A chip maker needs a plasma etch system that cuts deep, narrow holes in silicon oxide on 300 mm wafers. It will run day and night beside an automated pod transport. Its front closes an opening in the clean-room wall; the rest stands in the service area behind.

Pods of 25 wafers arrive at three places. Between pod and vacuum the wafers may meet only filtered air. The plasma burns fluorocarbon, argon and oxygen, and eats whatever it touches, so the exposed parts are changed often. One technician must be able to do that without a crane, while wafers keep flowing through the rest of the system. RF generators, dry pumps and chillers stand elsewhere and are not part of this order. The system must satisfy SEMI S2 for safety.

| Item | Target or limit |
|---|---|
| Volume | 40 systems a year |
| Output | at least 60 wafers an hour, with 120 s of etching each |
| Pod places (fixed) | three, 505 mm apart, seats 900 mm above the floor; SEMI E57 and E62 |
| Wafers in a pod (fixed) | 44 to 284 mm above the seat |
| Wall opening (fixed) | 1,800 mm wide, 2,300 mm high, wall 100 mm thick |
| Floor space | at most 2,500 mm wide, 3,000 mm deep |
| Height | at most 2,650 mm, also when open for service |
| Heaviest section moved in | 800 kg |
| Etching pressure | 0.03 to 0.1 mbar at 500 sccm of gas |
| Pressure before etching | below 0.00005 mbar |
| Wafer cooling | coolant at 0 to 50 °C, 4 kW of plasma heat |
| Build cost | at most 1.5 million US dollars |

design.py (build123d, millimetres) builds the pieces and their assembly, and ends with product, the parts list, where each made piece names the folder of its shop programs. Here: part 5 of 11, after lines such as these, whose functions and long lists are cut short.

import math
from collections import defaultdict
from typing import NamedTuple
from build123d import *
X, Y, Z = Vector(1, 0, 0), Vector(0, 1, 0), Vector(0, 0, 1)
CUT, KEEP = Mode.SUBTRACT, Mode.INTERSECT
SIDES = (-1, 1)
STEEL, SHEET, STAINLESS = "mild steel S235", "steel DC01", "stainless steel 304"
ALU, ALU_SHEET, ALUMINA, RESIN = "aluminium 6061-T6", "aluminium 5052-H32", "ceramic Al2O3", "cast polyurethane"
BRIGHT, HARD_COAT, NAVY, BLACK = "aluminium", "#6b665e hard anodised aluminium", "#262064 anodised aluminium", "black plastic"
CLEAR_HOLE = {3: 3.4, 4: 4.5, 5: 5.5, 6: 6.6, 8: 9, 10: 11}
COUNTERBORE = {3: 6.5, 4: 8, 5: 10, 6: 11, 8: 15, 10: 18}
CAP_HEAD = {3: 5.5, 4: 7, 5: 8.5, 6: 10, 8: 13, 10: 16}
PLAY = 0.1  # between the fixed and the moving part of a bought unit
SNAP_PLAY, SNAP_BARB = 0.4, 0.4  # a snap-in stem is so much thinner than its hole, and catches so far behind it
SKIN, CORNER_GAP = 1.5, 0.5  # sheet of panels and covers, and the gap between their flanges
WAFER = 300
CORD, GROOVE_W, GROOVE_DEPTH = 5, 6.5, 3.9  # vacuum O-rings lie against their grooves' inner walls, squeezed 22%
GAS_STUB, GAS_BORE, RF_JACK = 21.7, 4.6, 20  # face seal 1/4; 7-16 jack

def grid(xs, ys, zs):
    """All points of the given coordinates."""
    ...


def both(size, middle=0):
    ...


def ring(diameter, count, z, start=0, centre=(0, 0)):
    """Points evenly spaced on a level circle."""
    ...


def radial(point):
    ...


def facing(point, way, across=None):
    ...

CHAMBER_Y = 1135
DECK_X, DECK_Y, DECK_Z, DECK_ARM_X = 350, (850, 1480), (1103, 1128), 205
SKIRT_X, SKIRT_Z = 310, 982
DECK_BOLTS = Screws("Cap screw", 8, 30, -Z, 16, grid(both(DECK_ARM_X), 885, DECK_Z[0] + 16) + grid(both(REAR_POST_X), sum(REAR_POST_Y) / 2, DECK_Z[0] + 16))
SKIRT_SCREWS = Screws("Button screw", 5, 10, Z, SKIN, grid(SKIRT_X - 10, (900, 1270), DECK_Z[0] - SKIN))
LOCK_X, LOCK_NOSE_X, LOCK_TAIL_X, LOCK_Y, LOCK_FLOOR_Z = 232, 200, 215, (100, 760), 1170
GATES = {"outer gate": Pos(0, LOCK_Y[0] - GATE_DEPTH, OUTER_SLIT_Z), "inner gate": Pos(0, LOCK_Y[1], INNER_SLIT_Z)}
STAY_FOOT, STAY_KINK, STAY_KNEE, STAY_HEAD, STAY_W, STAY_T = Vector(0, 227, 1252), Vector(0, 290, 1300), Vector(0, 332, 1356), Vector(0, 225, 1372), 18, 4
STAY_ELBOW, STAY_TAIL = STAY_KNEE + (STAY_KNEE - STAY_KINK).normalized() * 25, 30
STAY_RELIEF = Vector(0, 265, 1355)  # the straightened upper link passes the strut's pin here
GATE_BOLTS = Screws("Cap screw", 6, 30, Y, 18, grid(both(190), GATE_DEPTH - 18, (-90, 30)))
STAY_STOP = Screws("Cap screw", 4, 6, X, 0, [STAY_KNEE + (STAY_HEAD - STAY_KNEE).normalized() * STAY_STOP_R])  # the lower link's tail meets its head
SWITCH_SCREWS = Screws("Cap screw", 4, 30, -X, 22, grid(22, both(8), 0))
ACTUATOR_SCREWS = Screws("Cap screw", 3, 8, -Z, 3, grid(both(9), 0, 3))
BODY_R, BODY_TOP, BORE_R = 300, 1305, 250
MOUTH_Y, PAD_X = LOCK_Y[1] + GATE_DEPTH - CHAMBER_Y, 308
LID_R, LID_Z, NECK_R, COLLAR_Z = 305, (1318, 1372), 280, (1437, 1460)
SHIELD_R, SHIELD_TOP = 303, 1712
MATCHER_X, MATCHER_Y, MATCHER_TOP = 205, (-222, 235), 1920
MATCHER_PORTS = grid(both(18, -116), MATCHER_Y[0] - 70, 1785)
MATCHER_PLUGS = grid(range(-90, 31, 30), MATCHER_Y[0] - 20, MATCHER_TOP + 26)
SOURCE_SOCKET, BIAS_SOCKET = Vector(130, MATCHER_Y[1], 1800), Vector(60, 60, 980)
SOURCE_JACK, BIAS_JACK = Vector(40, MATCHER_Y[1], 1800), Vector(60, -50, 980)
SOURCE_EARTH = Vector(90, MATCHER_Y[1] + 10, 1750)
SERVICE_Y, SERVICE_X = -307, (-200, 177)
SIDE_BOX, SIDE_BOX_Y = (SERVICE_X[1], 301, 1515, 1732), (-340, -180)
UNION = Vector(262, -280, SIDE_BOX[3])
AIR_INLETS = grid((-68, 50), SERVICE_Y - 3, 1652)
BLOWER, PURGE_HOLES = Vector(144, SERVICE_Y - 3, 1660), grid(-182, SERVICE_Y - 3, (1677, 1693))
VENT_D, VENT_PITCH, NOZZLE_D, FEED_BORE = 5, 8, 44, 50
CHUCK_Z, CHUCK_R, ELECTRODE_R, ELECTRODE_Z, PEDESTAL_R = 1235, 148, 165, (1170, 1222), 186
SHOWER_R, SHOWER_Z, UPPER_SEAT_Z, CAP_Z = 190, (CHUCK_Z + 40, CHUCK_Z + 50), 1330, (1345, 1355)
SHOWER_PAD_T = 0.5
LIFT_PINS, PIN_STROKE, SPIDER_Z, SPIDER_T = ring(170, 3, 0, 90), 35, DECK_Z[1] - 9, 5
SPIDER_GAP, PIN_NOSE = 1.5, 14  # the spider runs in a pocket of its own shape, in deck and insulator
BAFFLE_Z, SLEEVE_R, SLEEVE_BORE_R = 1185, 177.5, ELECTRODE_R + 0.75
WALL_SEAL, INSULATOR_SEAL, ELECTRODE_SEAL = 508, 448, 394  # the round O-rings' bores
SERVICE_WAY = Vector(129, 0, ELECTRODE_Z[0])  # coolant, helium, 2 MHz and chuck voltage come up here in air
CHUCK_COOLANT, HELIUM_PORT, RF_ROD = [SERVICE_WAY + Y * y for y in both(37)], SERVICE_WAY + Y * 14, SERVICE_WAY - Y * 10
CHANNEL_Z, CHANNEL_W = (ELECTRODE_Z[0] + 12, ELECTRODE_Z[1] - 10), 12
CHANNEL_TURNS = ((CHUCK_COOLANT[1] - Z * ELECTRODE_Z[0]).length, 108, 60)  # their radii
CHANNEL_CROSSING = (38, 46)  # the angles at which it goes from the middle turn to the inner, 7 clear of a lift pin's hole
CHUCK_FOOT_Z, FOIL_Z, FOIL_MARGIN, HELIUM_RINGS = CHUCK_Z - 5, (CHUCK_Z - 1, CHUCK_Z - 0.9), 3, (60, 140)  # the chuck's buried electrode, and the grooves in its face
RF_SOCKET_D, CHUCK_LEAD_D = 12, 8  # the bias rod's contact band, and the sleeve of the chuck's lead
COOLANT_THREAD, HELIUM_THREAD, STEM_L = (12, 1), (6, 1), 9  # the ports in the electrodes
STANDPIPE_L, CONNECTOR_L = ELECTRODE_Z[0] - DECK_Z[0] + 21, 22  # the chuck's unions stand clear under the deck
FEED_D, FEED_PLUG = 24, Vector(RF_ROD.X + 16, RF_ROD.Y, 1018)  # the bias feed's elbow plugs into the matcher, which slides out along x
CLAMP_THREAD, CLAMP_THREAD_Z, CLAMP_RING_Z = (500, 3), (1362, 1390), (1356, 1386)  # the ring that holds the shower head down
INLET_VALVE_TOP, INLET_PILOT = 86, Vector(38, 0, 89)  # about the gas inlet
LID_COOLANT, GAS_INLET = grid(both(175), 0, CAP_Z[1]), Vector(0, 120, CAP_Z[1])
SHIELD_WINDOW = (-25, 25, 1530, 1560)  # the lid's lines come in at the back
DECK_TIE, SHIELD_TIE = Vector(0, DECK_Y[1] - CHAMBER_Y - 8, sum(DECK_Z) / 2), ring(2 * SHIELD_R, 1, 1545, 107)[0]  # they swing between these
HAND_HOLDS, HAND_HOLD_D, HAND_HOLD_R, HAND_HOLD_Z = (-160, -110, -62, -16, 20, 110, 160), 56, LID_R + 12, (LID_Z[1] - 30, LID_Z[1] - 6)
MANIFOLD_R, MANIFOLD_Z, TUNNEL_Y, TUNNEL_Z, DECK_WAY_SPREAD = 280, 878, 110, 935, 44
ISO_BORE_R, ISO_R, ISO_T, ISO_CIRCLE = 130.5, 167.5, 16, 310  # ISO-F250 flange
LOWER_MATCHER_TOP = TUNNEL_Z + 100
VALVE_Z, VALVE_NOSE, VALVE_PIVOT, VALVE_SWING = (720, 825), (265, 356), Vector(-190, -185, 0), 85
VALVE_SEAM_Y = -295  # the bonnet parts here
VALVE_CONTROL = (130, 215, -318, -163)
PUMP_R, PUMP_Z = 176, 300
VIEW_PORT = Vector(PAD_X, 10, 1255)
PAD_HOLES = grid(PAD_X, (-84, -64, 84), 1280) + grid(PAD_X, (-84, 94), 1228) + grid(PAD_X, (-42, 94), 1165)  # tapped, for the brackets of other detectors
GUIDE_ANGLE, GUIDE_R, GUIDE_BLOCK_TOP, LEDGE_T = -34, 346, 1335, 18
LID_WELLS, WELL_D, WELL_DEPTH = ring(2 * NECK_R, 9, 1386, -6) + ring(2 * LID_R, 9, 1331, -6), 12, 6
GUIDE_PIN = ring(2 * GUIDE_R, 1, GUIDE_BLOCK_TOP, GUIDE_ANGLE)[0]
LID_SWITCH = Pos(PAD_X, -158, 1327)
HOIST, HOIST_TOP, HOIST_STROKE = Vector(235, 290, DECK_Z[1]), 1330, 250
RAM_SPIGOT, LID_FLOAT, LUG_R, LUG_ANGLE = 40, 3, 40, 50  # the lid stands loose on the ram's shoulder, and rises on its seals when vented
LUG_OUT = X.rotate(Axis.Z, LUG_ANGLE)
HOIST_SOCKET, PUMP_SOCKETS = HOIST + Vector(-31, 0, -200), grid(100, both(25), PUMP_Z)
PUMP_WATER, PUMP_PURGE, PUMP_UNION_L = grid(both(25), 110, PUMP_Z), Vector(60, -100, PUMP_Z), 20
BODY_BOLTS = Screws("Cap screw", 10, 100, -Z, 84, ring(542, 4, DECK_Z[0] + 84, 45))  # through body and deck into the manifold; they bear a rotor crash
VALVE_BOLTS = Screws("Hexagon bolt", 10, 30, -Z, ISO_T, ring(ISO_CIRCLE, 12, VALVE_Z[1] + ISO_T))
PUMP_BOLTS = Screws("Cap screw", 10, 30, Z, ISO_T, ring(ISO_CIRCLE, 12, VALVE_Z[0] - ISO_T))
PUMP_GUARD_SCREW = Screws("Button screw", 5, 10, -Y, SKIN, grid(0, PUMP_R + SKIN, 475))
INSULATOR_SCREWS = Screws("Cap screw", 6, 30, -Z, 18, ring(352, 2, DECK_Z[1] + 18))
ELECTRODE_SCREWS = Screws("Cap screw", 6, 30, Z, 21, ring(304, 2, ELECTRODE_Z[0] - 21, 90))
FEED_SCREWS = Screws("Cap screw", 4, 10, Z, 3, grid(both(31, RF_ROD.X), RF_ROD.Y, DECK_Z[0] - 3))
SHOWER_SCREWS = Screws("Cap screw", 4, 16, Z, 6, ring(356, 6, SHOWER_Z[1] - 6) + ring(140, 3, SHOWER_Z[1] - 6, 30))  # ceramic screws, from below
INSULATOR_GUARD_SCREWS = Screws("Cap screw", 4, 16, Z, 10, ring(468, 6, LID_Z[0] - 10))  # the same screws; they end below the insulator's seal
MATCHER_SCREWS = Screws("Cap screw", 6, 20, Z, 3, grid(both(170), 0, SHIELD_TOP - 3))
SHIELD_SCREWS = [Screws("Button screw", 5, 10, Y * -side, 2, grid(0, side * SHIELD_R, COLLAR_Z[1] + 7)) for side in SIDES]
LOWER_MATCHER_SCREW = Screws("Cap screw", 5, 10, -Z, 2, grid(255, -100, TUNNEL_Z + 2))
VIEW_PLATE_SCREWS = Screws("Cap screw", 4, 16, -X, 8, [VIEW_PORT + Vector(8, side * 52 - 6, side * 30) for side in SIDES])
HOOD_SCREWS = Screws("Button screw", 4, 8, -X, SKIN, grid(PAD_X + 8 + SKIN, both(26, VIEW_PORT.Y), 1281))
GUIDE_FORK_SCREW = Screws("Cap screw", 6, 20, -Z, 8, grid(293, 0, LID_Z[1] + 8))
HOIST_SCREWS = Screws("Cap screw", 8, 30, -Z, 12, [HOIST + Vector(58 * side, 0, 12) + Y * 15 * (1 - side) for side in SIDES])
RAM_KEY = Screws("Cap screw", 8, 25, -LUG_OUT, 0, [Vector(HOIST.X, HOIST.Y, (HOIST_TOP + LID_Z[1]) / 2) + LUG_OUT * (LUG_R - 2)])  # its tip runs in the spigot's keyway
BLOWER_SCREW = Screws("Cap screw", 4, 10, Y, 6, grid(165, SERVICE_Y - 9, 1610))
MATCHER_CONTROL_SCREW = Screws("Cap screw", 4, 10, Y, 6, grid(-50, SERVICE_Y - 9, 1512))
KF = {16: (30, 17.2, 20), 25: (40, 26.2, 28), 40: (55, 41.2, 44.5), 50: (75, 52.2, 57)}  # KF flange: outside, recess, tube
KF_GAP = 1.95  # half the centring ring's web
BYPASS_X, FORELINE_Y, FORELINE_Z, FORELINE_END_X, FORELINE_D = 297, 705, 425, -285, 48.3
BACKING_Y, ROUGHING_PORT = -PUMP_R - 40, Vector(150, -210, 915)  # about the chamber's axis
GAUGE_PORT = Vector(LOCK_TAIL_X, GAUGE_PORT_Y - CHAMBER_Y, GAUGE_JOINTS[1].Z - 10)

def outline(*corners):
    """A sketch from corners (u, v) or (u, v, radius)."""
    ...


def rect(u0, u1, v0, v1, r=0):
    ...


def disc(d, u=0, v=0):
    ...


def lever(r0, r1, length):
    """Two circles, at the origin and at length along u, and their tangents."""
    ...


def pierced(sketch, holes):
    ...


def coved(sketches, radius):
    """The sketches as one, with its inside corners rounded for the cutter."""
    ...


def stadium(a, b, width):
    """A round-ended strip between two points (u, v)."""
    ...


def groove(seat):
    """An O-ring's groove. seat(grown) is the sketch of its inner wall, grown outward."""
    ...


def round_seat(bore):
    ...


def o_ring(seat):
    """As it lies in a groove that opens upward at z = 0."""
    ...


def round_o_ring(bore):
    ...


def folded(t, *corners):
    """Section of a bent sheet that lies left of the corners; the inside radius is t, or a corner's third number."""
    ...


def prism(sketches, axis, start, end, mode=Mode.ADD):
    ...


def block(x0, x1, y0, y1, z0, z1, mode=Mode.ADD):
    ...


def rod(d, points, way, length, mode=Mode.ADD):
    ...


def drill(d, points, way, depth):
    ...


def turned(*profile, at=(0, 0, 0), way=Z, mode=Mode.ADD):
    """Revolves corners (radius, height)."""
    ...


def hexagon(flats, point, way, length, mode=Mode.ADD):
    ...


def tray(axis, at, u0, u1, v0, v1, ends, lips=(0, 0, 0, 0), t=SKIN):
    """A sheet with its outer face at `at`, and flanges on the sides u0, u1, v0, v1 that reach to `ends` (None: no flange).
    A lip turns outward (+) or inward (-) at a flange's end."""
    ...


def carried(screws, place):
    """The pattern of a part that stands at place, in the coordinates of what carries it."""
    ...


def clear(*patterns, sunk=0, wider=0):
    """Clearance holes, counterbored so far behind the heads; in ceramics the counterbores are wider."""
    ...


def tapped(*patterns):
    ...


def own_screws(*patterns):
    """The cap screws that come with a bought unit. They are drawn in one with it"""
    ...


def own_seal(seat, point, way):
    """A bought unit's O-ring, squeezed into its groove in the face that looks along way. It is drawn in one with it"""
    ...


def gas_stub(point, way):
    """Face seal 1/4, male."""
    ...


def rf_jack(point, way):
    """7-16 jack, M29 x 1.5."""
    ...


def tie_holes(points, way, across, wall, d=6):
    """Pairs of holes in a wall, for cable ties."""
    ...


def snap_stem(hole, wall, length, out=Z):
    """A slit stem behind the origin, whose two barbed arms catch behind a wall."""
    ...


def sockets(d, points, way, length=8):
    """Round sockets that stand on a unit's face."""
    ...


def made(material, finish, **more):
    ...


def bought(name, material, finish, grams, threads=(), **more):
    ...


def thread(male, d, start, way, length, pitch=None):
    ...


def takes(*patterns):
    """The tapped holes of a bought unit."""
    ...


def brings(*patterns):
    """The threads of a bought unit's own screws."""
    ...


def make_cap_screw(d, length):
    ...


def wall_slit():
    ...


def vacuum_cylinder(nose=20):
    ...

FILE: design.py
def stay_link(knee_hole, small_hole, *points):
    with BuildPart() as link:
        for a, b in zip(points, points[1:]):
            prism(stadium((a.Y, a.Z), (b.Y, b.Z), STAY_W), X, 0, STAY_T)
        drill(8.1, points[0], X, STAY_T)
        drill(knee_hole, STAY_KNEE, X, STAY_T)
        drill(STAY_STOP.d, small_hole, X, STAY_T)
    return link.part


@made(STAINLESS, "stainless")
def make_lower_stay():
    return stay_link(6, (STAY_FOOT + STAY_KINK * 2) / 3, STAY_FOOT, STAY_KINK, STAY_ELBOW, STAY_ELBOW + Y * STAY_TAIL)


@made(STAINLESS, "stainless")
def make_upper_stay():
    with BuildPart() as link:
        add(stay_link(8.1, STAY_STOP.points, STAY_HEAD, STAY_KNEE))
        drill(13, STAY_RELIEF, X, STAY_T)
    return link.part


@bought("non-contact safety interlock switch 25 x 29 x 75, 2 NC, with two screws, 24 V", "pa6", "#dc3320 plastic", 85, brings(SWITCH_SCREWS))
def make_interlock_switch():
    with BuildPart() as switch:
        prism(rect(0, 25, *both(14.5), 2), Z, *both(37.5))
        turned((0, 0), (10, 0), (10, 14), (6, 24), (0, 24), at=(12.5, 0, -37.5), way=-Z)
        clear(SWITCH_SCREWS, sunk=3)
        own_screws(SWITCH_SCREWS)
    return switch.part


def actuator(reach, aside=0):
    """Its tip holds the coded magnet over the switch's head."""
    with BuildPart() as key:
        prism(rect(*both(13), *both(6.5), 2), Z, 0, ACTUATOR_SCREWS.grip)
        prism(rect(*both(5), *both(6.5), 1), Z, 0, reach - 8)
        prism(rect(-5, 5 + aside, *both(6.5), 1), Z, reach - 8, reach)
        clear(ACTUATOR_SCREWS)
        own_screws(ACTUATOR_SCREWS)
    return key.part


@bought("coded magnet for the interlock switch, 13 high, range 10, with two screws", "pa6", "#dc3320 plastic", 7, brings(ACTUATOR_SCREWS))
def make_lock_lid_magnet():
    return actuator(13)


@bought("coded magnet for the interlock switch, 25 high, range 10, with two screws", "pa6", "#dc3320 plastic", 9, brings(ACTUATOR_SCREWS))
def make_chamber_lid_magnet():
    return actuator(25)


@bought("coded magnet for the interlock switch, 60 high, range 10, with two screws", "pa6", "#dc3320 plastic", 14, brings(ACTUATOR_SCREWS))
def make_docking_magnet():
    return actuator(60, 12.5)


# ---------------------------------------------------------------- etch chamber

def on_chamber(*patterns):
    return [carried(screws, Pos(0, -CHAMBER_Y, 0)) for screws in patterns]


def annulus(inner, outer, z0, z1, mode=Mode.ADD):
    turned((inner, z0), (outer, z0), (outer, z1), (inner, z1), mode=mode)


def pump_way(grown=0):
    """The passage behind the service tunnel; its like lies before it."""
    face = (disc(2 * (BORE_R + grown)) & rect(*both(BODY_R), TUNNEL_Y + 14 - grown, BODY_R)).face()
    return face.fillet_2d(32 + grown, face.vertices())


def deck_way():
    """The deck's opening over that passage: between pedestal and wall, and inside the manifold's seal."""
    inner = PEDESTAL_R + 4
    with BuildSketch() as way:
        SlotArc(Edge.make_three_point_arc(*[ring(inner + BORE_R, 1, 0, 90 + k * DECK_WAY_SPREAD)[0] for k in (-1, 0, 1)]), BORE_R - inner)
    return way.face()


def twice(sketch):
    return [sketch, Rot(0, 0, 180) * sketch]


def pump_way_seat(grown):
    return pump_way(4 + grown)


def service_way(grown=0):
    return rect(*both(20 + grown, SERVICE_WAY.X), *both(50 + grown), 20 + grown)


def service_seat(grown):
    return service_way(3 + grown)


def spider_plan(grown=0):
    return coved([Rot(0, 0, math.degrees(math.atan2(p.Y, p.X))) * lever(16 + grown, 7 + grown, p.length) for p in LIFT_PINS], 10 - grown)


@made(ALU, BRIGHT)
def make_chamber_deck():
    ways = [*twice(deck_way()), service_way()]
    with BuildPart() as deck:
        prism(pierced(rect(*both(DECK_X), DECK_Y[0] - CHAMBER_Y, DECK_Y[1] - CHAMBER_Y, 4), [disc(24), disc(80.5, HOIST.X, HOIST.Y)]), Z, *DECK_Z)
        prism(ways, Z, *DECK_Z, CUT)
        prism(spider_plan(SPIDER_GAP), Z, SPIDER_Z - 1, DECK_Z[1], CUT)
        prism([groove(round_seat(WALL_SEAL)), groove(service_seat)], Z, DECK_Z[1] - GROOVE_DEPTH, DECK_Z[1], CUT)
        drill(5, grid(DECK_X, range(-210, 291, 100), sum(DECK_Z) / 2), -X, 10)  # for cable clips
        drill(7, DECK_TIE - Z * 15, Z, 30)  # for a cable tie
        clear(BODY_BOLTS)
        clear(*on_chamber(DECK_BOLTS), sunk=9)
        tapped(INSULATOR_SCREWS, FEED_SCREWS, HOIST_SCREWS, *on_chamber(SKIRT_SCREWS))
    return deck.part

@made(ALU, HARD_COAT, threads=thread(False, 12, (GUIDE_PIN.X, GUIDE_PIN.Y, BODY_TOP), -Z, 18))
def make_chamber_body():
    drum = (disc(2 * BODY_R) & rect(*both(2 * BODY_R), MOUTH_Y, 2 * BODY_R)).face()
    plan = [drum, rect(*both(LOCK_TAIL_X), MOUTH_Y, 0), outline((240, -160), (PAD_X, -110), (PAD_X, 125), (172, 225))]
    with BuildPart() as body:
        prism(coved(plan, 17), Z, DECK_Z[1], BODY_TOP)
        prism(coved([*plan, rect(200, PAD_X, -212, -110)], 17), Z, BODY_TOP - LEDGE_T, BODY_TOP)  # with the guide block's ledge
        prism(disc(2 * BORE_R), Z, DECK_Z[1], BODY_TOP, CUT)
        prism(groove(round_seat(WALL_SEAL)), Z, BODY_TOP - GROOVE_DEPTH, BODY_TOP, CUT)
        prism(wall_slit(), Y, MOUTH_Y, 0, CUT)
        drill(20, VIEW_PORT, -X, 70)
        drill(36, VIEW_PORT, -X, 6)
        drill(16, GAUGE_PORT, -X, 16)
        drill(15, GAUGE_PORT, -X, 55)
        clear(BODY_BOLTS, sunk=120)
        drill(12, GUIDE_PIN, -Z, 50)
        drill(4, PAD_HOLES, -X, 8)
        tapped(VIEW_PLATE_SCREWS, *on_chamber(carried(GATE_BOLTS, GATES["inner gate"])))
    return body.part


@made(ALU, HARD_COAT)
def make_pump_manifold():
    with BuildPart() as manifold:
        prism(disc(2 * MANIFOLD_R), Z, MANIFOLD_Z, DECK_Z[0])
        block(*both(MANIFOLD_R), *both(TUNNEL_Y), TUNNEL_Z, DECK_Z[0], CUT)
        prism(disc(2 * BORE_R), Z, MANIFOLD_Z, TUNNEL_Z - 15, CUT)
        prism(twice(pump_way()), Z, MANIFOLD_Z, DECK_Z[0], CUT)
        prism(twice(groove(pump_way_seat)), Z, DECK_Z[0] - GROOVE_DEPTH, DECK_Z[0], CUT)
        drill(KF[25][2] + PLAY, ROUGHING_PORT - Y * 40, Y, 70)
        tapped(BODY_BOLTS, LOWER_MATCHER_SCREW)
    return manifold.part


def valve_bolt_slots():
    return [stadium(tuple(p)[:2], tuple(p + radial(p) * 20)[:2], CLEAR_HOLE[VALVE_BOLTS.d]) for p in VALVE_BOLTS.points]


@made(ALU, HARD_COAT)
def make_manifold_floor():  # a neck carries its ISO-F250 flange, so that the bolts lie in air; they slide into their slots from outside
    face, back, neck, under = VALVE_Z[1], VALVE_Z[1] + ISO_T, ISO_BORE_R + 6.5, MANIFOLD_Z - 15
    with BuildPart() as floor:
        turned((ISO_BORE_R, face), (ISO_R, face), (ISO_R, back), (neck, back), (neck, under), (MANIFOLD_R, under), (MANIFOLD_R, MANIFOLD_Z), (ISO_BORE_R, MANIFOLD_Z))
        prism(valve_bolt_slots(), Z, face, back, CUT)
    return floor.part


THROTTLE = "heated pendulum control valve ISO-F250 with FKM face seals, stepper motor and controller, 20 N m, 24 V 100 W"


def valve_plan(inset=0):
    radius, reach = VALVE_NOSE
    return Rot(0, 0, -90) * lever(215 - inset, radius - inset, reach)


@bought(THROTTLE, "aluminium", "#18181a paint", 36000, takes(VALVE_BOLTS, PUMP_BOLTS))
def make_pendulum_valve():
    low, high = VALVE_Z
    with BuildPart() as body:
        prism(valve_plan(), Z, low, high)
        fillet(body.edges().filter_by(Plane.XY), 10)
        prism(pierced(valve_plan(-1), [valve_plan(2)]), Z, low + 44, low + 47, CUT)
        seam = rect(*both(DECK_X), *both(1.5, VALVE_SEAM_Y))
        prism((seam - valve_plan(2)).faces(), Z, low, high, CUT)
        prism(seam, Z, high - 2, high, CUT)
        prism(valve_plan(12), Z, low + 35, high - 35, CUT)
        prism(rect(*both(42, VALVE_PIVOT.X), *both(42, VALVE_PIVOT.Y), 6), Z, low - 130, low + 12)
        sockets(12, VALVE_PIVOT + Z * (low - 130), -Z)
        x0, x1, y0, y1 = VALVE_CONTROL
        prism(outline((y0, low), (y0, 610), (y0 + 88, 590), (y1, 596), (y1, low)), X, x0, x1)  # the controller, with its vents
        drill(10, [Vector(x1, y0 + 12 + 18 * k + 9 * (row % 2), 673 - 15 * row) for row in range(3) for k in range(3)], -X, 3)
        for y in (-299, -277, -152, -26):
            foot = valve_plan().wire().distance_to_with_closest_points(Vector(VALVE_NOSE[0], y, 0))[1]
            rod(7, foot + Vector(-2, 0, low + 32), X, 4)  # the heater jacket's screws
        drill(2 * ISO_BORE_R, (0, 0, low), Z, high - low)
        for side, z in zip(SIDES, VALVE_Z):
            own_seal(round_seat(2 * ISO_BORE_R + 7), Z * z, Z * side)
        drill(24 + PLAY, VALVE_PIVOT + Z * (low + 35), -Z, 91)
        tapped(VALVE_BOLTS, PUMP_BOLTS)
    return body.part


@bought(THROTTLE, "aluminium", HARD_COAT, 3400)
def make_pendulum_plate():
    with BuildPart() as plate:
        prism(Rot(0, 0, math.degrees(math.atan2(VALVE_PIVOT.Y, VALVE_PIVOT.X))) * lever(142, 22, VALVE_PIVOT.length), Z, VALVE_Z[0] + 35 + PLAY, VALVE_Z[0] + 52)
        rod(24, VALVE_PIVOT + Z * (VALVE_Z[0] + 40), -Z, 95)
    return plate.part


def kf_flange(size, joint, way):
    """A KF flange that looks along way at the joint's middle plane."""
    outside, recess, tube = (d / 2 for d in KF[size])
    turned((tube - 2, -2.5), (recess, -2.5), (recess, 0), (outside, 0), (outside, -3), (tube - 2, -3 - (outside - tube + 2) * math.tan(math.radians(15))), at=Vector(joint) - way * KF_GAP, way=way)


def kf_stub(size, joint, way, length):
    """A KF flange on a tube that reaches so far back from the joint."""
    tube = KF[size][2] / 2
    turned((tube - 2, -length), (tube, -length), (tube, -5), (tube - 2, -5), at=joint, way=way)
    kf_flange(size, joint, way)


TURBO = "magnetic-bearing turbo pump ISO-F250, 1900 l/s, heated, water-cooled, with nitrogen purge valve, backing KF40, with its twelve flange bolts 12.9, motor 750 W and controller, 208 V"


@bought(TURBO, "stainless steel and aluminium", "stainless", 56000, takes(PUMP_GUARD_SCREW) + brings(PUMP_BOLTS))
def make_turbo_pump():
    top = VALVE_Z[0]
    with BuildPart() as case:
        turned((0, PUMP_Z), (150, PUMP_Z), (150, 370), (PUMP_R - 1, 370), (PUMP_R - 1, 490), (140, 490), (140, top - ISO_T), (ISO_R, top - ISO_T), (ISO_R, top), (ISO_BORE_R, top), (ISO_BORE_R, 510), (15, 510), (15, 625), (25, 625), (25, 640), (0, 640))
        prism(disc(2 * PUMP_R) & rect(*both(15), PUMP_R - 5, PUMP_R + 1), Z, *both(15, PUMP_GUARD_SCREW.points[0].Z))  # the guard's pad
        rod(CAP_HEAD[8], ring(2 * PUMP_R - 30, 16, 490, 11.25), Z, 8)
        kf_stub(40, (0, BACKING_Y, FORELINE_Z), -Y, 45)
        drill(40, (0, BACKING_Y, FORELINE_Z), Y, -BACKING_Y - 80)
        drill(36, (0, -100, FORELINE_Z), Z, 90)
        sockets(12, PUMP_SOCKETS, -Z)
        for port, flats, bore in ((PUMP_PURGE, 14, 4), *[(port, 17, 7) for port in PUMP_WATER]):
            hexagon(flats, port, -Z, PUMP_UNION_L)
            drill(bore, port - Z * PUMP_UNION_L, Z, 2 * PUMP_UNION_L + 5)
        drill(6, PUMP_WATER[0] + Z * PUMP_UNION_L, X, PUMP_WATER[1].X - PUMP_WATER[0].X)  # the base's cooling way
        clear(PUMP_BOLTS)
        own_screws(PUMP_BOLTS)
        tapped(PUMP_GUARD_SCREW)
    return case.part


@bought(TURBO, "aluminium", BRIGHT, 8000)
def make_turbo_rotor():
    with BuildPart() as rotor:
        turned((15 + PLAY, 515), (60, 515), (60, 690), (0, 690), (0, 640 + PLAY), (25 + PLAY, 640 + PLAY), (25 + PLAY, 625 - PLAY), (15 + PLAY, 625 - PLAY))
        for z in range(530, 690, 30):
            annulus(60, 129, z, z + 6)
    return rotor.part


def shell(inner, outer, z0, z1, start, sweep_angle=360):
    """Rolled sheet, from its edge or seam at the angle start."""
    revolve(Rot(0, 0, start) * (Plane.XZ * rect(inner, outer, z0, z1)), Axis.Z, sweep_angle)


@made(STAINLESS, "polished stainless")
def make_pump_guard():  # open at the backing port
    holes = [p for row, z in enumerate((630, 646, 662)) for p in ring(2 * PUMP_R, 45, z, 4 * (row % 2) - 74)[:42 - row % 2]]
    with BuildPart() as guard:
        shell(PUMP_R, PUMP_R + SKIN, 460, VALVE_Z[0] - 25, -80, 340)
        with Locations(*[facing(p, radial(p)) for p in holes]):
            Cylinder(6, 8, mode=CUT)
        drill(CLEAR_HOLE[5], PUMP_GUARD_SCREW.points, -Y, 2 * SKIN)
    return guard.part


@made(ALUMINA, "white plastic")
def make_lower_insulator():  # fills the room under the live electrode; grooves pump the spider's pocket, so that no helium gathers
    with BuildPart() as insulator:
        prism(pierced(disc(2 * PEDESTAL_R), pin_holes()), Z, DECK_Z[1], ELECTRODE_Z[0])
        prism(spider_plan(SPIDER_GAP), Z, DECK_Z[1], SPIDER_Z + SPIDER_T + PIN_STROKE + SPIDER_GAP, CUT)
        prism([stadium(tuple(p)[:2], tuple(radial(p) * BORE_R)[:2], 12) for p in LIFT_PINS], Z, DECK_Z[1], DECK_Z[1] + 3, CUT)
        prism(service_way(), Z, DECK_Z[1], ELECTRODE_Z[0], CUT)
        clear(INSULATOR_SCREWS, ELECTRODE_SCREWS, sunk=25, wider=2)
    return insulator.part


@made("PTFE", "white plastic")
def make_screw_plug():  # fills the counterbore under a live screw's head
    with BuildPart() as plug:
        rod(COUNTERBORE[ELECTRODE_SCREWS.d] + 1.8, (0, 0, 0), Z, ELECTRODE_SCREWS.points[0].Z - ELECTRODE_SCREWS.d - DECK_Z[1] - 0.2)
    return plug.part


def coolant_channel():
    """One winding way from port to port, alike on both sides."""
    at = lambda r, angle: tuple(ring(2 * r, 1, 0, angle)[0])[:2]
    (outer, middle, inner), (leaves, arrives) = CHANNEL_TURNS, CHANNEL_CROSSING
    with BuildSketch() as channel:
        SlotArc(Edge.make_three_point_arc(at(inner, arrives), at(inner, 180), at(inner, -arrives)), CHANNEL_W)
        for side, port in zip(SIDES, CHUCK_COOLANT):
            SlotArc(Edge.make_three_point_arc((port.X, port.Y), at(outer, 90 * side), at(outer, 172 * side)), CHANNEL_W)
            SlotArc(Edge.make_three_point_arc(at(middle, 170 * side), at(middle, 90 * side), at(middle, leaves * side)), CHANNEL_W)
            add([stadium(at(outer, 172 * side), at(middle, 170 * side), CHANNEL_W), stadium(at(middle, leaves * side), at(inner, arrives * side), CHANNEL_W)])
    return channel.face()


def pin_holes(grown=0):
    return [disc(5 + 2 * grown, p.X, p.Y) for p in LIFT_PINS]


@made(ALU, HARD_COAT)
def make_lower_electrode():
    low, high = CHANNEL_Z[0], ELECTRODE_Z[1]
    channel = coolant_channel()
    with BuildPart() as electrode:
        turned((0, low), (ELECTRODE_R, low), (ELECTRODE_R, high), (CHUCK_R, high), (CHUCK_R, CHUCK_FOOT_Z), (0, CHUCK_FOOT_Z))
        prism(channel, Z, *CHANNEL_Z, CUT)
        prism(stadium((0, 0), (HELIUM_PORT.X, HELIUM_PORT.Y), CHANNEL_W), Z, low, low + 3, CUT)  # helium, to the middle
        prism([disc(5), disc(CHUCK_LEAD_D + 0.5, RF_ROD.X, RF_ROD.Y), *pin_holes()], Z, low, CHUCK_Z, CUT)
    return electrode.part


@made(ALU, HARD_COAT)
def make_electrode_base():  # brazed over the channels; the reamed socket for the bias rod is masked and stays bare
    ports = [disc(d, p.X, p.Y) for d, p in ((HELIUM_THREAD[0], HELIUM_PORT), (RF_SOCKET_D, RF_ROD), *[(COOLANT_THREAD[0], port) for port in CHUCK_COOLANT])]
    with BuildPart() as base:
        prism(pierced(disc(2 * ELECTRODE_R), [*ports, *pin_holes(), *[disc(6, p.X, p.Y) for p in ELECTRODE_SCREWS.points]]), Z, ELECTRODE_Z[0], CHANNEL_Z[0])
        prism(groove(service_seat), Z, ELECTRODE_Z[0], ELECTRODE_Z[0] + GROOVE_DEPTH, CUT)
    return base.part


def connector(port, flats, length, bore):
    """A straight tube connector. Its shoulder seals on z = 0; its hexagon and its union nut lie at the far end."""
    with BuildPart() as fitting:
        rod(port[0], (0, 0, 0), -Z, STEM_L)
        rod(flats - 0.5, (0, 0, 0), Z, length)
        for z, height in ((length - 17, 6), (length - 10, 10)):
            hexagon(flats, (0, 0, z), Z, height)
        drill(bore, (0, 0, -STEM_L), Z, length + STEM_L)
    return fitting.part


def stem(port):
    return thread(True, port[0], (0, 0, 0), -Z, STEM_L, port[1])


@bought(f"insulating long male connector, PEEK, {STANDPIPE_L} long, M12 x 1 with FKM seal, compression nut for tube 8, 10 bar", "PEEK", "#b8a888 plastic", 24, stem(COOLANT_THREAD))
def make_coolant_standpipe():
    return connector(COOLANT_THREAD, 17, STANDPIPE_L, 6.5)


@bought(f"insulating long male connector, PEEK, {STANDPIPE_L} long, M6 with FKM seal, compression nut for tube 6, 10 bar", "PEEK", "#b8a888 plastic", 13, stem(HELIUM_THREAD))
def make_helium_standpipe():  # its narrow bore keeps the helium from striking
    return connector(HELIUM_THREAD, 12, STANDPIPE_L, 1.5)


@bought("male connector 316L, M12 x 1 with FKM seal, compression nut for tube 8, 10 bar", "stainless steel 316L", "stainless", 35, stem(COOLANT_THREAD))
def make_coolant_connector():
    return connector(COOLANT_THREAD, 17, CONNECTOR_L, 6.5)


@bought("O-ring 84 x 5, FKM", "rubber FKM", "black rubber", 10)
def make_service_seal():
    return o_ring(service_seat)


@bought("O-ring 276 x 5, FKM", "rubber FKM", "black rubber", 32)
def make_manifold_seal():
    return o_ring(pump_way_seat)


@made(ALUMINA, "#cfc9bd plastic")
def make_chuck_base():  # insulates the chuck's electrode from the cooled one
    with BuildPart() as base:
        prism(pierced(disc(2 * CHUCK_R), [disc(2), disc(CHUCK_LEAD_D + 2 * PLAY, RF_ROD.X, RF_ROD.Y), *pin_holes()]), Z, CHUCK_FOOT_Z, FOIL_Z[0])
    return base.part


@made("molybdenum", "stainless")
def make_chuck_electrode():  # the sprung tip of the 3 kV lead bears on it; the bond fills its margins
    with BuildPart() as foil:
        prism(pierced(disc(2 * (CHUCK_R - FOIL_MARGIN)), [disc(2 + 2 * FOIL_MARGIN), *pin_holes(FOIL_MARGIN)]), Z, *FOIL_Z)
    return foil.part


@made(ALUMINA, "#cfc9bd plastic")
def make_wafer_chuck():  # wafer chuck 300, the dielectric; grooves spread the helium from the middle to a sealing rim
    with BuildPart() as chuck:
        prism(pierced(disc(2 * CHUCK_R), [disc(2), *pin_holes()]), Z, FOIL_Z[1], CHUCK_Z)
        for r in HELIUM_RINGS:
            annulus(*both(1.5, r), CHUCK_Z - 0.1, CHUCK_Z, CUT)
        for angle in (0, 60, 120):
            prism(Rot(0, 0, angle) * rect(*both(HELIUM_RINGS[-1]), *both(1.5)), Z, CHUCK_Z - 0.1, CHUCK_Z, CUT)
    return chuck.part


@made("crystal silicon", "#5b6076 plastic")
def make_focus_ring():  # wafer pocket 300
    bore, pocket = CHUCK_R + 0.3, WAFER / 2 + 0.5
    with BuildPart() as focus:
        turned((bore, ELECTRODE_Z[1]), (175, ELECTRODE_Z[1]), (175, CHUCK_Z + 1), (pocket, CHUCK_Z + 1), (pocket, CHUCK_Z - 0.2), (bore, CHUCK_Z - 0.2))
    return focus.part


@made("quartz glass", "clear")
def make_quartz_sleeve():  # keeps the plasma off the electrode's flank
    with BuildPart() as sleeve:
        annulus(SLEEVE_BORE_R, SLEEVE_R, ELECTRODE_Z[0], ELECTRODE_Z[1] - 0.5)
    return sleeve.part


@made(ALUMINA, "white plastic")
def make_lift_pin():
    with BuildPart() as pin:
        turned((0, SPIDER_Z), (2, SPIDER_Z), (2, CHUCK_Z - 1, 1.5), (0, CHUCK_Z - 1))
    return pin.part


@made(STAINLESS, "stainless")
def make_pin_spider():
    with BuildPart() as spider:
        prism(pierced(spider_plan(), [disc(5), *[disc(4.1, p.X, p.Y) for p in LIFT_PINS]]), Z, SPIDER_Z, SPIDER_Z + SPIDER_T)
    return spider.part


PIN_CYLINDER = "bellows-sealed guided air cylinder 16 x 35 with return spring and two end switches, nose M24 x 1.5 with FKM O-ring in its shoulder, rod end M5, 120 N"


@bought(PIN_CYLINDER, "stainless steel", "stainless", 520, thread(True, 24, (0, 0, 0), Z, PIN_NOSE, 1.5))
def make_pin_cylinder():
    return vacuum_cylinder(PIN_NOSE)


@bought(PIN_CYLINDER, "stainless steel", "stainless", 90, thread(True, 5, (0, 0, SPIDER_Z - DECK_Z[0]), Z, 5))
def make_pin_rod():
    top = SPIDER_Z - DECK_Z[0]
    with BuildPart() as piston:
        turned((0, -70), (6, -70), (6, top), (2.5, top), (2.5, top + 5), (0, top + 5))
    return piston.part


@made(ALU, "black anodised")
def make_chamber_liner():
    outer, inner = BORE_R - 1, BORE_R - 7
    with BuildPart() as liner:
        turned((inner - 10, BAFFLE_Z - 5), (outer, BAFFLE_Z - 5), (outer, BODY_TOP), (BODY_R - 6, BODY_TOP), (BODY_R - 6, LID_Z[0]), (inner, LID_Z[0]), (inner, BAFFLE_Z), (inner - 10, BAFFLE_Z))
        prism(groove(round_seat(WALL_SEAL)), Z, LID_Z[0] - GROOVE_DEPTH, LID_Z[0], CUT)
        prism(wall_slit(), Y, MOUTH_Y, 0, CUT)
        drill(20, VIEW_PORT, -X, 80)
    return liner.part


@bought(f"ORING {WALL_SEAL}x{CORD}", "rubber FKM", "black rubber", 59)
def make_wall_seal():
    return round_o_ring(WALL_SEAL)


@bought(f"ORING {INSULATOR_SEAL}x{CORD}", "rubber FKM", "black rubber", 52)
def make_insulator_seal():
    return round_o_ring(INSULATOR_SEAL)


@bought(f"ORING {ELECTRODE_SEAL}x{CORD}", "rubber FKM", "black rubber", 46)
def make_electrode_seal():
    return round_o_ring(ELECTRODE_SEAL)


@made(ALU, HARD_COAT)
def make_exhaust_baffle():
    slots = [Rot(0, 0, angle) * rect(PEDESTAL_R + 7, BORE_R - 19, *both(3), 3) for angle in range(0, 360, 5)]
    with BuildPart() as baffle:
        prism(pierced(disc(2 * BORE_R - 15), [disc(2 * SLEEVE_R + 2), *slots]), Z, BAFFLE_Z, BAFFLE_Z + 5)
    return baffle.part


def clamp_thread(male, low, high):
    return thread(male, CLAMP_THREAD[0], Z * high, -Z, high - low, CLAMP_THREAD[1])


@made(ALU, BRIGHT, threads=clamp_thread(False, *CLAMP_THREAD_Z))
def make_chamber_lid():
    (low, high), spigot, crest, (relief, mouth) = LID_Z, SHIELD_R - 2.2, CLAMP_THREAD[0] / 2, CLAMP_THREAD_Z
    with BuildPart() as lid:
        turned((220.5, low), (LID_R, low), (LID_R, high), (NECK_R, high), (NECK_R, COLLAR_Z[0]), (LID_R, COLLAR_Z[0]), (LID_R, COLLAR_Z[1]),
               (spigot, COLLAR_Z[1]), (spigot, COLLAR_Z[1] + 14), (SHIELD_R - 16, COLLAR_Z[1] + 14), (SHIELD_R - 16, COLLAR_Z[1]), (crest + 3, COLLAR_Z[1]),
               (crest + 3, mouth), (crest, mouth), (crest, relief), (crest + 1, relief), (crest + 1, CAP_Z[1]), (235.5, CAP_Z[1]), (235.5, UPPER_SEAT_Z), (220.5, UPPER_SEAT_Z))
        prism(pierced(coved([disc(2 * LID_R), Pos(HOIST.X, HOIST.Y) * Rot(0, 0, LUG_ANGLE + 180) * lever(LUG_R, 55, 55)], 12), [disc(2 * NECK_R)]), Z, HOIST_TOP, high)  # the hoist's lug
        prism(groove(round_seat(INSULATOR_SEAL)), Z, UPPER_SEAT_Z - GROOVE_DEPTH, UPPER_SEAT_Z, CUT)
        prism([Rot(0, 0, angle) * disc(HAND_HOLD_D, HAND_HOLD_R) for angle in HAND_HOLDS], Z, *HAND_HOLD_Z, CUT)
        with Locations(*[facing(p, radial(p)) for p in LID_WELLS]):
            Cylinder(WELL_D / 2, 2 * WELL_DEPTH, mode=CUT)  # sensor wells
        drill(RAM_SPIGOT, (HOIST.X, HOIST.Y, HOIST_TOP), Z, high - HOIST_TOP)
        drill(COUNTERBORE[RAM_KEY.d], RAM_KEY.points, LUG_OUT, 3)
        tapped(RAM_KEY)
        drill(7, carried(GUIDE_FORK_SCREW, Rot(0, 0, GUIDE_ANGLE)).points, Z, 100)  # for tap and key
        tapped(*SHIELD_SCREWS, carried(GUIDE_FORK_SCREW, Rot(0, 0, GUIDE_ANGLE)), INSULATOR_GUARD_SCREWS)
    return lid.part


@made(ALUMINA, "white plastic")
def make_upper_insulator():  # open below, so that the shower plate comes off the raised lid
    with BuildPart() as insulator:
        turned((SHOWER_R + 0.5, SHOWER_Z[1] + 0.5), (220, SHOWER_Z[1] + 0.5), (220, UPPER_SEAT_Z), (235, UPPER_SEAT_Z), (235, CAP_Z[1]), (210.5, CAP_Z[1]), (210.5, UPPER_SEAT_Z - 10), (SHOWER_R + 0.5, UPPER_SEAT_Z - 10))
    return insulator.part


@made(ALUMINA, "white plastic")
def make_insulator_guard():  # takes the plasma's wear for the upper insulator, and comes off the raised lid from below
    (low, high), seat, bore, flank = SHOWER_Z, LID_Z[0], SHOWER_R + 0.5, 220.5
    with BuildPart() as guard:
        turned((bore, low), (227, low), (227, seat - 10), (240, seat - 10), (240, seat), (flank, seat), (flank, high), (bore, high))
        clear(INSULATOR_GUARD_SCREWS)
    return guard.part


@made("PEI", "#b9822f plastic", threads=clamp_thread(True, *CLAMP_RING_Z))
def make_clamp_ring():  # screws into the lid, and holds electrode and insulator down on their seals
    (low, high), crest = CLAMP_RING_Z, CLAMP_THREAD[0] / 2
    with BuildPart() as nut:
        turned((197, CAP_Z[0]), (209.5, CAP_Z[0]), (209.5, low), (crest, low), (crest, high), (197, high))
        drill(10, ring(450, 6, high), -Z, 12)  # for a pin spanner
    return nut.part


@bought("vented ceramic cap screw M4 x 16, alumina", ALUMINA, "white plastic", 1.3, thread(True, SHOWER_SCREWS.d, (0, 0, 0), -Z, SHOWER_SCREWS.length))
def make_shower_screw():
    return make_cap_screw(SHOWER_SCREWS.d, SHOWER_SCREWS.length)


def gas_holes(d):
    return [disc(d, p.X, p.Y) for k in range(1, 6) for p in ring(56 * k, 6 * k, 0)]


@made("crystal silicon", "#5b6076 plastic")
def make_shower_plate():
    with BuildPart() as plate:
        prism(pierced(disc(2 * SHOWER_R), gas_holes(1)), Z, SHOWER_Z[0], SHOWER_Z[1] - SHOWER_PAD_T)
        clear(SHOWER_SCREWS, sunk=5, wider=2)
    return plate.part


@made("silicone", "grey rubber")
def make_shower_pad():  # filled to conduct, 1.5 W/m K: it takes the plate's heat to the cooled electrode, and keeps the screws sprung
    with BuildPart() as pad:
        prism(pierced(disc(2 * SHOWER_R - 4), gas_holes(4)), Z, SHOWER_Z[1] - SHOWER_PAD_T, SHOWER_Z[1])
        clear(SHOWER_SCREWS)
    return pad.part


@made(ALU, HARD_COAT)
def make_upper_electrode():
    with BuildPart() as electrode:
        prism(pierced(disc(2 * SHOWER_R), gas_holes(2)), Z, SHOWER_Z[1], SHOWER_Z[1] + 20)
        turned((160, SHOWER_Z[1] + 20), (SHOWER_R, SHOWER_Z[1] + 20), (SHOWER_R, UPPER_SEAT_Z - 10), (210, UPPER_SEAT_Z - 10), (210, CAP_Z[0]), (160, CAP_Z[0]))
        annulus(*both(CHANNEL_W / 2, LID_COOLANT[1].X), SHOWER_Z[1] + 25, CAP_Z[0], CUT)  # coolant
        prism(groove(round_seat(ELECTRODE_SEAL)), Z, UPPER_SEAT_Z - 10, UPPER_SEAT_Z - 10 + GROOVE_DEPTH, CUT)
        tapped(SHOWER_SCREWS)
    return electrode.part


@made(ALU, HARD_COAT)
def make_electrode_cap():  # brazed over the gas cavity and the coolant channel
    low, high = CAP_Z
    with BuildPart() as cap:
        turned((0, low - 25), (159.9, low - 25), (159.9, low), (195, low), (195, high), (30.05, high), (30.05, high - 15), (0, high - 15))
        drill(6, GAS_INLET, -Z, 35)
        drill(12, GAS_INLET, -Z, 13)
        drill(COOLANT_THREAD[0], LID_COOLANT, -Z, high - low)
    return cap.part


@bought("air-operated diaphragm valve 316L, shut by its spring, face seal 1/4, with ceramic RF break and stem M12 x 1 with FKM O-ring", "stainless steel 316L", "stainless", 380, thread(True, 12, (0, 0, 0), -Z, 10, 1))
def make_gas_inlet_valve():  # shuts the gas off at the shower head
    top, foot = INLET_VALVE_TOP, INLET_VALVE_TOP - 28
    with BuildPart() as valve:
        turned((0, -10), (6, -10), (6, 0), (16, 0), (16, 8), (10, 8), (10, foot), (0, foot))
        own_seal(round_seat(16), Vector(), -Z)
        prism(rect(*both(14), *both(14), 2), Z, foot, top)
        rod(26, (0, 0, top - 14), X, 50)
        sockets(8, INLET_PILOT - Z * 8, Z)
        gas_stub(Z * top, Z)
        drill(GAS_BORE, (0, 0, -10), Z, top + GAS_STUB + 10)
    return valve.part


@made(ALU, BRIGHT)
def make_feed_tube():  # carries the 60 MHz down from the matcher's contact spigot
    with BuildPart() as tube:
        annulus(FEED_BORE / 2, 30, CAP_Z[1] - 15, SHIELD_TOP - 12)
    return tube.part


def on_shield(x, z):
    """The place on the shield's front that lies behind x, z."""
    return Vector(x, -math.sqrt(SHIELD_R ** 2 - x ** 2), z)


def vent_field(middle, rings):
    """Holes that let air through the shield and keep the RF in: six-sided rings round a middle one."""
    steps = [(i + k / 2, k * math.sin(math.pi / 3)) for i in range(-rings, rings + 1) for k in range(-rings, rings + 1) if abs(i + k) <= rings]
    return [on_shield(middle.X, middle.Z + VENT_PITCH * up).rotate(Axis.Z, math.degrees(VENT_PITCH * across / SHIELD_R)) for across, up in steps]


@made(ALU_SHEET, BRIGHT)
def make_shield():  # bare lands at its foot and under the matcher carry the RF return
    vents = [p for inlet in AIR_INLETS for p in vent_field(inlet, 4)] + vent_field(BLOWER, 2) + [on_shield(p.X + 17, p.Z) for p in PURGE_HOLES]
    with BuildPart() as shield:
        shell(SHIELD_R - 2, SHIELD_R, COLLAR_Z[1], SHIELD_TOP - 3, 180)
        with Locations(*[facing(p, radial(p)) for p in vents]):
            Cylinder(VENT_D / 2, 8, mode=CUT)
        prism(rect(*SHIELD_WINDOW, 12), Y, 0, SHIELD_R, CUT)
        tie_holes([SHIELD_TIE], -radial(SHIELD_TIE), Z, 4)
        for screws in SHIELD_SCREWS:
            drill(CLEAR_HOLE[5], screws.points, screws.way, 4)
    return shield.part


@made(ALU_SHEET, BRIGHT)
def make_shield_top():  # folded down at the front as the service plate
    under = SHIELD_TOP - 3
    with BuildPart() as top:
        prism(disc(2 * SHIELD_R), Z, under, SHIELD_TOP)
        prism(folded(3, (SERVICE_Y, COLLAR_Z[1] + 15), (SERVICE_Y, under), (-200, under)), X, *SERVICE_X)
        prism(disc(120), Z, under, SHIELD_TOP, CUT)
        drill(96, AIR_INLETS, Y, 3)
        drill(NOZZLE_D + 1, BLOWER, Y, 3)
        drill(10, PURGE_HOLES, Y, 3)
        clear(MATCHER_SCREWS)
        tapped(BLOWER_SCREW, MATCHER_CONTROL_SCREW)
    return top.part

@bought("automatic RF matching unit 60 MHz 5 kW with 7-16 jack, insulated contact spigot, voltage probe and coolant couplings, 24 V", "aluminium and copper", "#c3c3cb paint", 26500, takes(MATCHER_SCREWS))
def make_upper_matcher():
    (front, back), spigot = MATCHER_Y, FEED_BORE / 2
    with BuildPart() as case:
        block(*both(MATCHER_X), front, back, SHIELD_TOP, MATCHER_TOP)
        block(-180, 50, front + 2, back - 20, MATCHER_TOP, MATCHER_TOP + 48)
        for side in SIDES:
            prism([rect(y, y + 6, 1825, 1895) for y in range(front + 22, back - 20, 14)], X, side * MATCHER_X, side * (MATCHER_X - 4), CUT)
        prism(rect(-96, 142, 1766, 1812, 3), X, MATCHER_X, MATCHER_X + 2)  # tuning hatch, with its rails, thumb screws and toggle latch
        prism([rect(-74, 120, *both(3, z)) for z in (1766, 1812)], X, MATCHER_X, MATCHER_X + 6)
        rod(14, grid(MATCHER_X, (-88, 134), 1801), X, 10)
        prism(pierced(rect(-12, 100, 1726, 1752, 6), [rect(-6, 94, 1732, 1746, 2)]), X, MATCHER_X, MATCHER_X + 10)
        rod(7, grid((-180, -60, 60, 180), front, MATCHER_TOP - 14), -Y, 2)
        rod(7, grid(MATCHER_X, (-186, 212), MATCHER_TOP - 12) + grid(50, (-210, -132), MATCHER_TOP + 35), X, 2)
        block(MATCHER_X, MATCHER_X + 1.5, front, front + 20, SHIELD_TOP, MATCHER_TOP - 39)  # the front sheet laps round the corner
        rod(14, MATCHER_PLUGS, Y, 22)
        prism(rect(-34, 26, 1750, 1810, 2), Y, front - 95, front)  # voltage probe
        prism(rect(-157, -75, 1773, 1800, 2), Y, front - 70, front)
        drill(5, MATCHER_PORTS, Y, 30)
        turned((0, 0), (50, 0), (50, 8), (spigot - 0.5, 8), (spigot - 0.5, 18), (spigot, 19), (spigot, 32), (spigot - 2, 37), (0, 37), at=Z * SHIELD_TOP, way=-Z)  # PTFE bush and sprung contact band
        rf_jack(SOURCE_JACK, Y)
        rod(14, SOURCE_EARTH, -Y, 10)
        drill(6, SOURCE_EARTH, -Y, 8)
        sockets(12, SOURCE_SOCKET, Y)
        tapped(MATCHER_SCREWS)
    return case.part


@bought("automatic RF matching unit 2 MHz 5 kW with 7-16 jack, chuck supply 3 kV and blind-mate output socket, 24 V 24 W", "aluminium and copper", "#8c8682 paint", 8500)
def make_lower_matcher():
    with BuildPart() as case:
        block(60, SKIRT_X - 20, *both(90), TUNNEL_Z, LOWER_MATCHER_TOP)
        block(MANIFOLD_R + 3, SKIRT_X - 1, *both(90), 840, SKIRT_Z - 5)
        prism(rect(*both(84), 853, 972, 2), X, SKIRT_X - 1, SKIRT_X)  # cover, and its screws
        rod(7, grid(SKIRT_X, both(75), (864, 961)), X, 2)
        block(235, 265, *both(TUNNEL_Y - 0.5), TUNNEL_Z, TUNNEL_Z + 2)
        block(60, FEED_PLUG.X, *both(FEED_D / 2 + 2, FEED_PLUG.Y), FEED_PLUG.Z - FEED_D / 2 - 2, LOWER_MATCHER_TOP, CUT)  # it slides past the feed's elbow
        drill(16 + PLAY, FEED_PLUG, X, 22)
        rf_jack(BIAS_JACK, -X)
        sockets(12, BIAS_SOCKET, -X)
        clear(LOWER_MATCHER_SCREW)
    return case.part


@bought("rigid coaxial RF feed 5 kW with elbow, blind-mate plug, contact band, 3 kV lead in a PTFE sleeve, gasket plate and two screws", "aluminium and copper", BRIGHT, 500, brings(FEED_SCREWS))
def make_bias_feed():  # stays in the chamber when the matcher is changed
    under, (foot, head), lead = DECK_Z[0], (ELECTRODE_Z[0], CHANNEL_Z[0]), CHUCK_LEAD_D / 2
    ways = [disc(d, p.X, p.Y) for d, p in ((15, HELIUM_PORT), *[(21, port) for port in CHUCK_COOLANT])]
    with BuildPart() as feed:
        prism(pierced(rect(*both(38, SERVICE_WAY.X), *both(58), 10), ways), Z, under - FEED_SCREWS.grip, under)  # shuts the service way, and takes the return from a bare land under the deck
        rod(FEED_D, (RF_ROD.X, RF_ROD.Y, FEED_PLUG.Z), Z, under - FEED_PLUG.Z)  # the earthed outer conductor
        prism(rect(*both(FEED_D / 2 + 0.5, FEED_PLUG.Y), *both(FEED_D / 2, FEED_PLUG.Z), 2), X, RF_ROD.X - 14, FEED_PLUG.X)
        turned((0, 0), (8, 0), (8, 17), (6, 20), (0, 20), at=FEED_PLUG, way=X)
        for r, z0, z1 in ((10, under, foot - 1), (RF_SOCKET_D / 2 - PLAY, foot - 1, head - 1), (RF_SOCKET_D / 2, foot + 2, head - 2), (lead, head - 1, FOIL_Z[0] - 0.5), (1, head, FOIL_Z[0])):
            rod(2 * r, (RF_ROD.X, RF_ROD.Y, z0), Z, z1 - z0)  # insulation, rod, contact band, the chuck lead's sleeve and its tip
        own_screws(FEED_SCREWS)
    return feed.part


@made(ALU_SHEET, BRIGHT)
def make_filter_box():
    (x0, x1, z0, z1), (front, back) = SIDE_BOX, SIDE_BOX_Y
    holes = lambda start: [disc(4, start + 7 * k + 3.5 * (row % 2), 1533 + 6.5 * row) for row in range(23) for k in range(5)]
    with BuildPart() as box:
        tray(Y, front, *SIDE_BOX, (SERVICE_Y + 30, back, back, back))
        prism(disc(2 * SHIELD_R + 2), Z, z0, z0 + SKIN, CUT)
        block(0, MATCHER_X + 2, MATCHER_Y[0] - 2, 0, z1 - SKIN, z1, CUT)
        prism(holes(x0 + 18), Y, front, front + SKIN, CUT)
        prism(holes(back - 48), X, x1 - SKIN, x1, CUT)
        for x, y, way in ((x1 - 12, front, Y), (x1, -258, -X)):  # the filters' fixing points
            drill(4, grid(x, y, (z0 + 16, (z0 + z1) / 2, z1 - 16)), way, SKIN)
        drill(12, UNION, -Z, SKIN)
    return box.part


@bought("three-way union block, tube 6, with snap-in nylon panel clip", "stainless steel", "stainless", 260)
def make_union_block():
    with BuildPart() as union:
        block(*both(29), *both(12), 0, 26)
        for x in (-19, 0, 19):
            hexagon(13, (x, 0, 26), Z, 16)
        snap_stem(12, SKIN, 8)
    return union.part


@bought("blower 60 x 105 with outlet nozzle and screw, 24 V 8 W", "pa6", BLACK, 180, brings(BLOWER_SCREW))
def make_shield_blower():
    with BuildPart() as case:
        prism(rect(114, 175, 1599, 1705, 5), Y, SERVICE_Y - 35, SERVICE_Y - 3)
        prism(pierced(disc(52, BLOWER.X, BLOWER.Z), [disc(24, BLOWER.X, BLOWER.Z)]), Y, SERVICE_Y - 35, SERVICE_Y - 20, CUT)
        prism(pierced(disc(NOZZLE_D, BLOWER.X, BLOWER.Z), [disc(NOZZLE_D - 4, BLOWER.X, BLOWER.Z)]), Y, BLOWER.Y, BLOWER.Y + 60)  # its nozzle is trimmed to the shield
        prism(disc(2 * SHIELD_R + 1), Z, *both(NOZZLE_D, BLOWER.Z), CUT)
        clear(BLOWER_SCREW, sunk=30)
        own_screws(BLOWER_SCREW)
    return case.part


@bought("matching unit controller with blower output and screw, 24 V 24 W", "steel and electronics", "#b9b2a6 paint", 900, brings(MATCHER_CONTROL_SCREW))
def make_matcher_controller():
    with BuildPart() as case:
        block(-146, 33, SERVICE_Y - 45, SERVICE_Y - 3, 1477, 1535)
        block(33, 120, SERVICE_Y - 9, SERVICE_Y - 3, 1477, 1535)
        prism([rect(x, x + 3, 1484, 1498) for x in range(-100, 20, 6)], Y, SERVICE_Y - 45, SERVICE_Y - 42, CUT)
        clear(MATCHER_CONTROL_SCREW, sunk=40)
        own_screws(MATCHER_CONTROL_SCREW)
    return case.part


@made(ALU_SHEET, "#bdb6aa anodised aluminium")
def make_air_duct():
    front, left = SERVICE_Y - 45, SERVICE_X[0] + 8
    with BuildPart() as duct:
        tray(Y, front, left, 165, 1540, 1624, (SERVICE_Y - 3, SERVICE_Y - 3, SERVICE_Y - 3, None))
        prism(outline((-130, 1624), (-20, 1592), (170, 1592), (170, 1630), (-130, 1630)), Y, front, SERVICE_Y, CUT)
        prism([rect(x, x + 5, 1547, 1582) for x in range(left + 10, 156, 10)], Y, front, front + SKIN, CUT)
        drill(30, (left, SERVICE_Y - 23, 1582), X, SKIN)
    return duct.part


@made("acetal (POM)", "#e4dfc0 plastic")
def make_duct_coupling():
    neck = 15 - SNAP_PLAY / 2  # it snaps into the air duct
    with BuildPart() as coupling:
        turned((12.5, -5), (neck - 0.2, -5), (15 + SNAP_BARB, -2.2), (15 + SNAP_BARB, -SKIN - PLAY), (neck, -SKIN - PLAY), (neck, 0), (19, 0), (19, 10), (40, 14), (40, 42), (37, 42), (37, 46), (40, 46), (40, 78, 6), (32, 78), (32, 20), (12.5, 16))
    return coupling.part


@bought("viewport insert, quartz 36 x 6 with bonded FKM seal", "quartz glass", "clear", 14)
def make_endpoint_window():
    with BuildPart() as pane:
        rod(35.8, VIEW_PORT, -X, 6)
    return pane.part


@made(ALU, BRIGHT)
def make_endpoint_plate():
    with BuildPart() as plate:
        prism(pierced(rect(*both(61, VIEW_PORT.Y - 6), *both(39, VIEW_PORT.Z), 3), [disc(20, VIEW_PORT.Y, VIEW_PORT.Z)]), X, PAD_X, PAD_X + 8)
        clear(VIEW_PLATE_SCREWS)
        tapped(HOOD_SCREWS)
    return plate.part


@made(ALU_SHEET, "#23242b paint")
def make_endpoint_hood():
    with BuildPart() as hood:
        prism(folded(SKIN, (PAD_X + 8, 1288), (PAD_X + 8, 1272), (395, 1224)), Y, *both(36, VIEW_PORT.Y))
        clear(HOOD_SCREWS)
    return hood.part


@made(ALU, BRIGHT)
def make_guide_block():  # the guide pin's shoulder clamps it to the body
    with BuildPart() as holder:
        prism(pierced(rect(273, PAD_X, -210, -143, 2), [disc(12.1, GUIDE_PIN.X, GUIDE_PIN.Y)]), Z, BODY_TOP, GUIDE_BLOCK_TOP)
        tapped(carried(SWITCH_SCREWS, LID_SWITCH))
    return holder.part


@made("stainless steel 303", "stainless", threads=thread(True, 12, (0, 0, -46), Z, 20))
def make_guide_pin():
    with BuildPart() as pin:
        turned((0, -46), (5, -46), (6, -45), (6, -26), (4.7, -26), (4.7, -22), (6, -22), (6, 0), (8, 0), (8, 72), (2, 94), (0, 94))
        drill(5, (-8, 0, 12), X, 16)  # for a tommy bar
    return pin.part
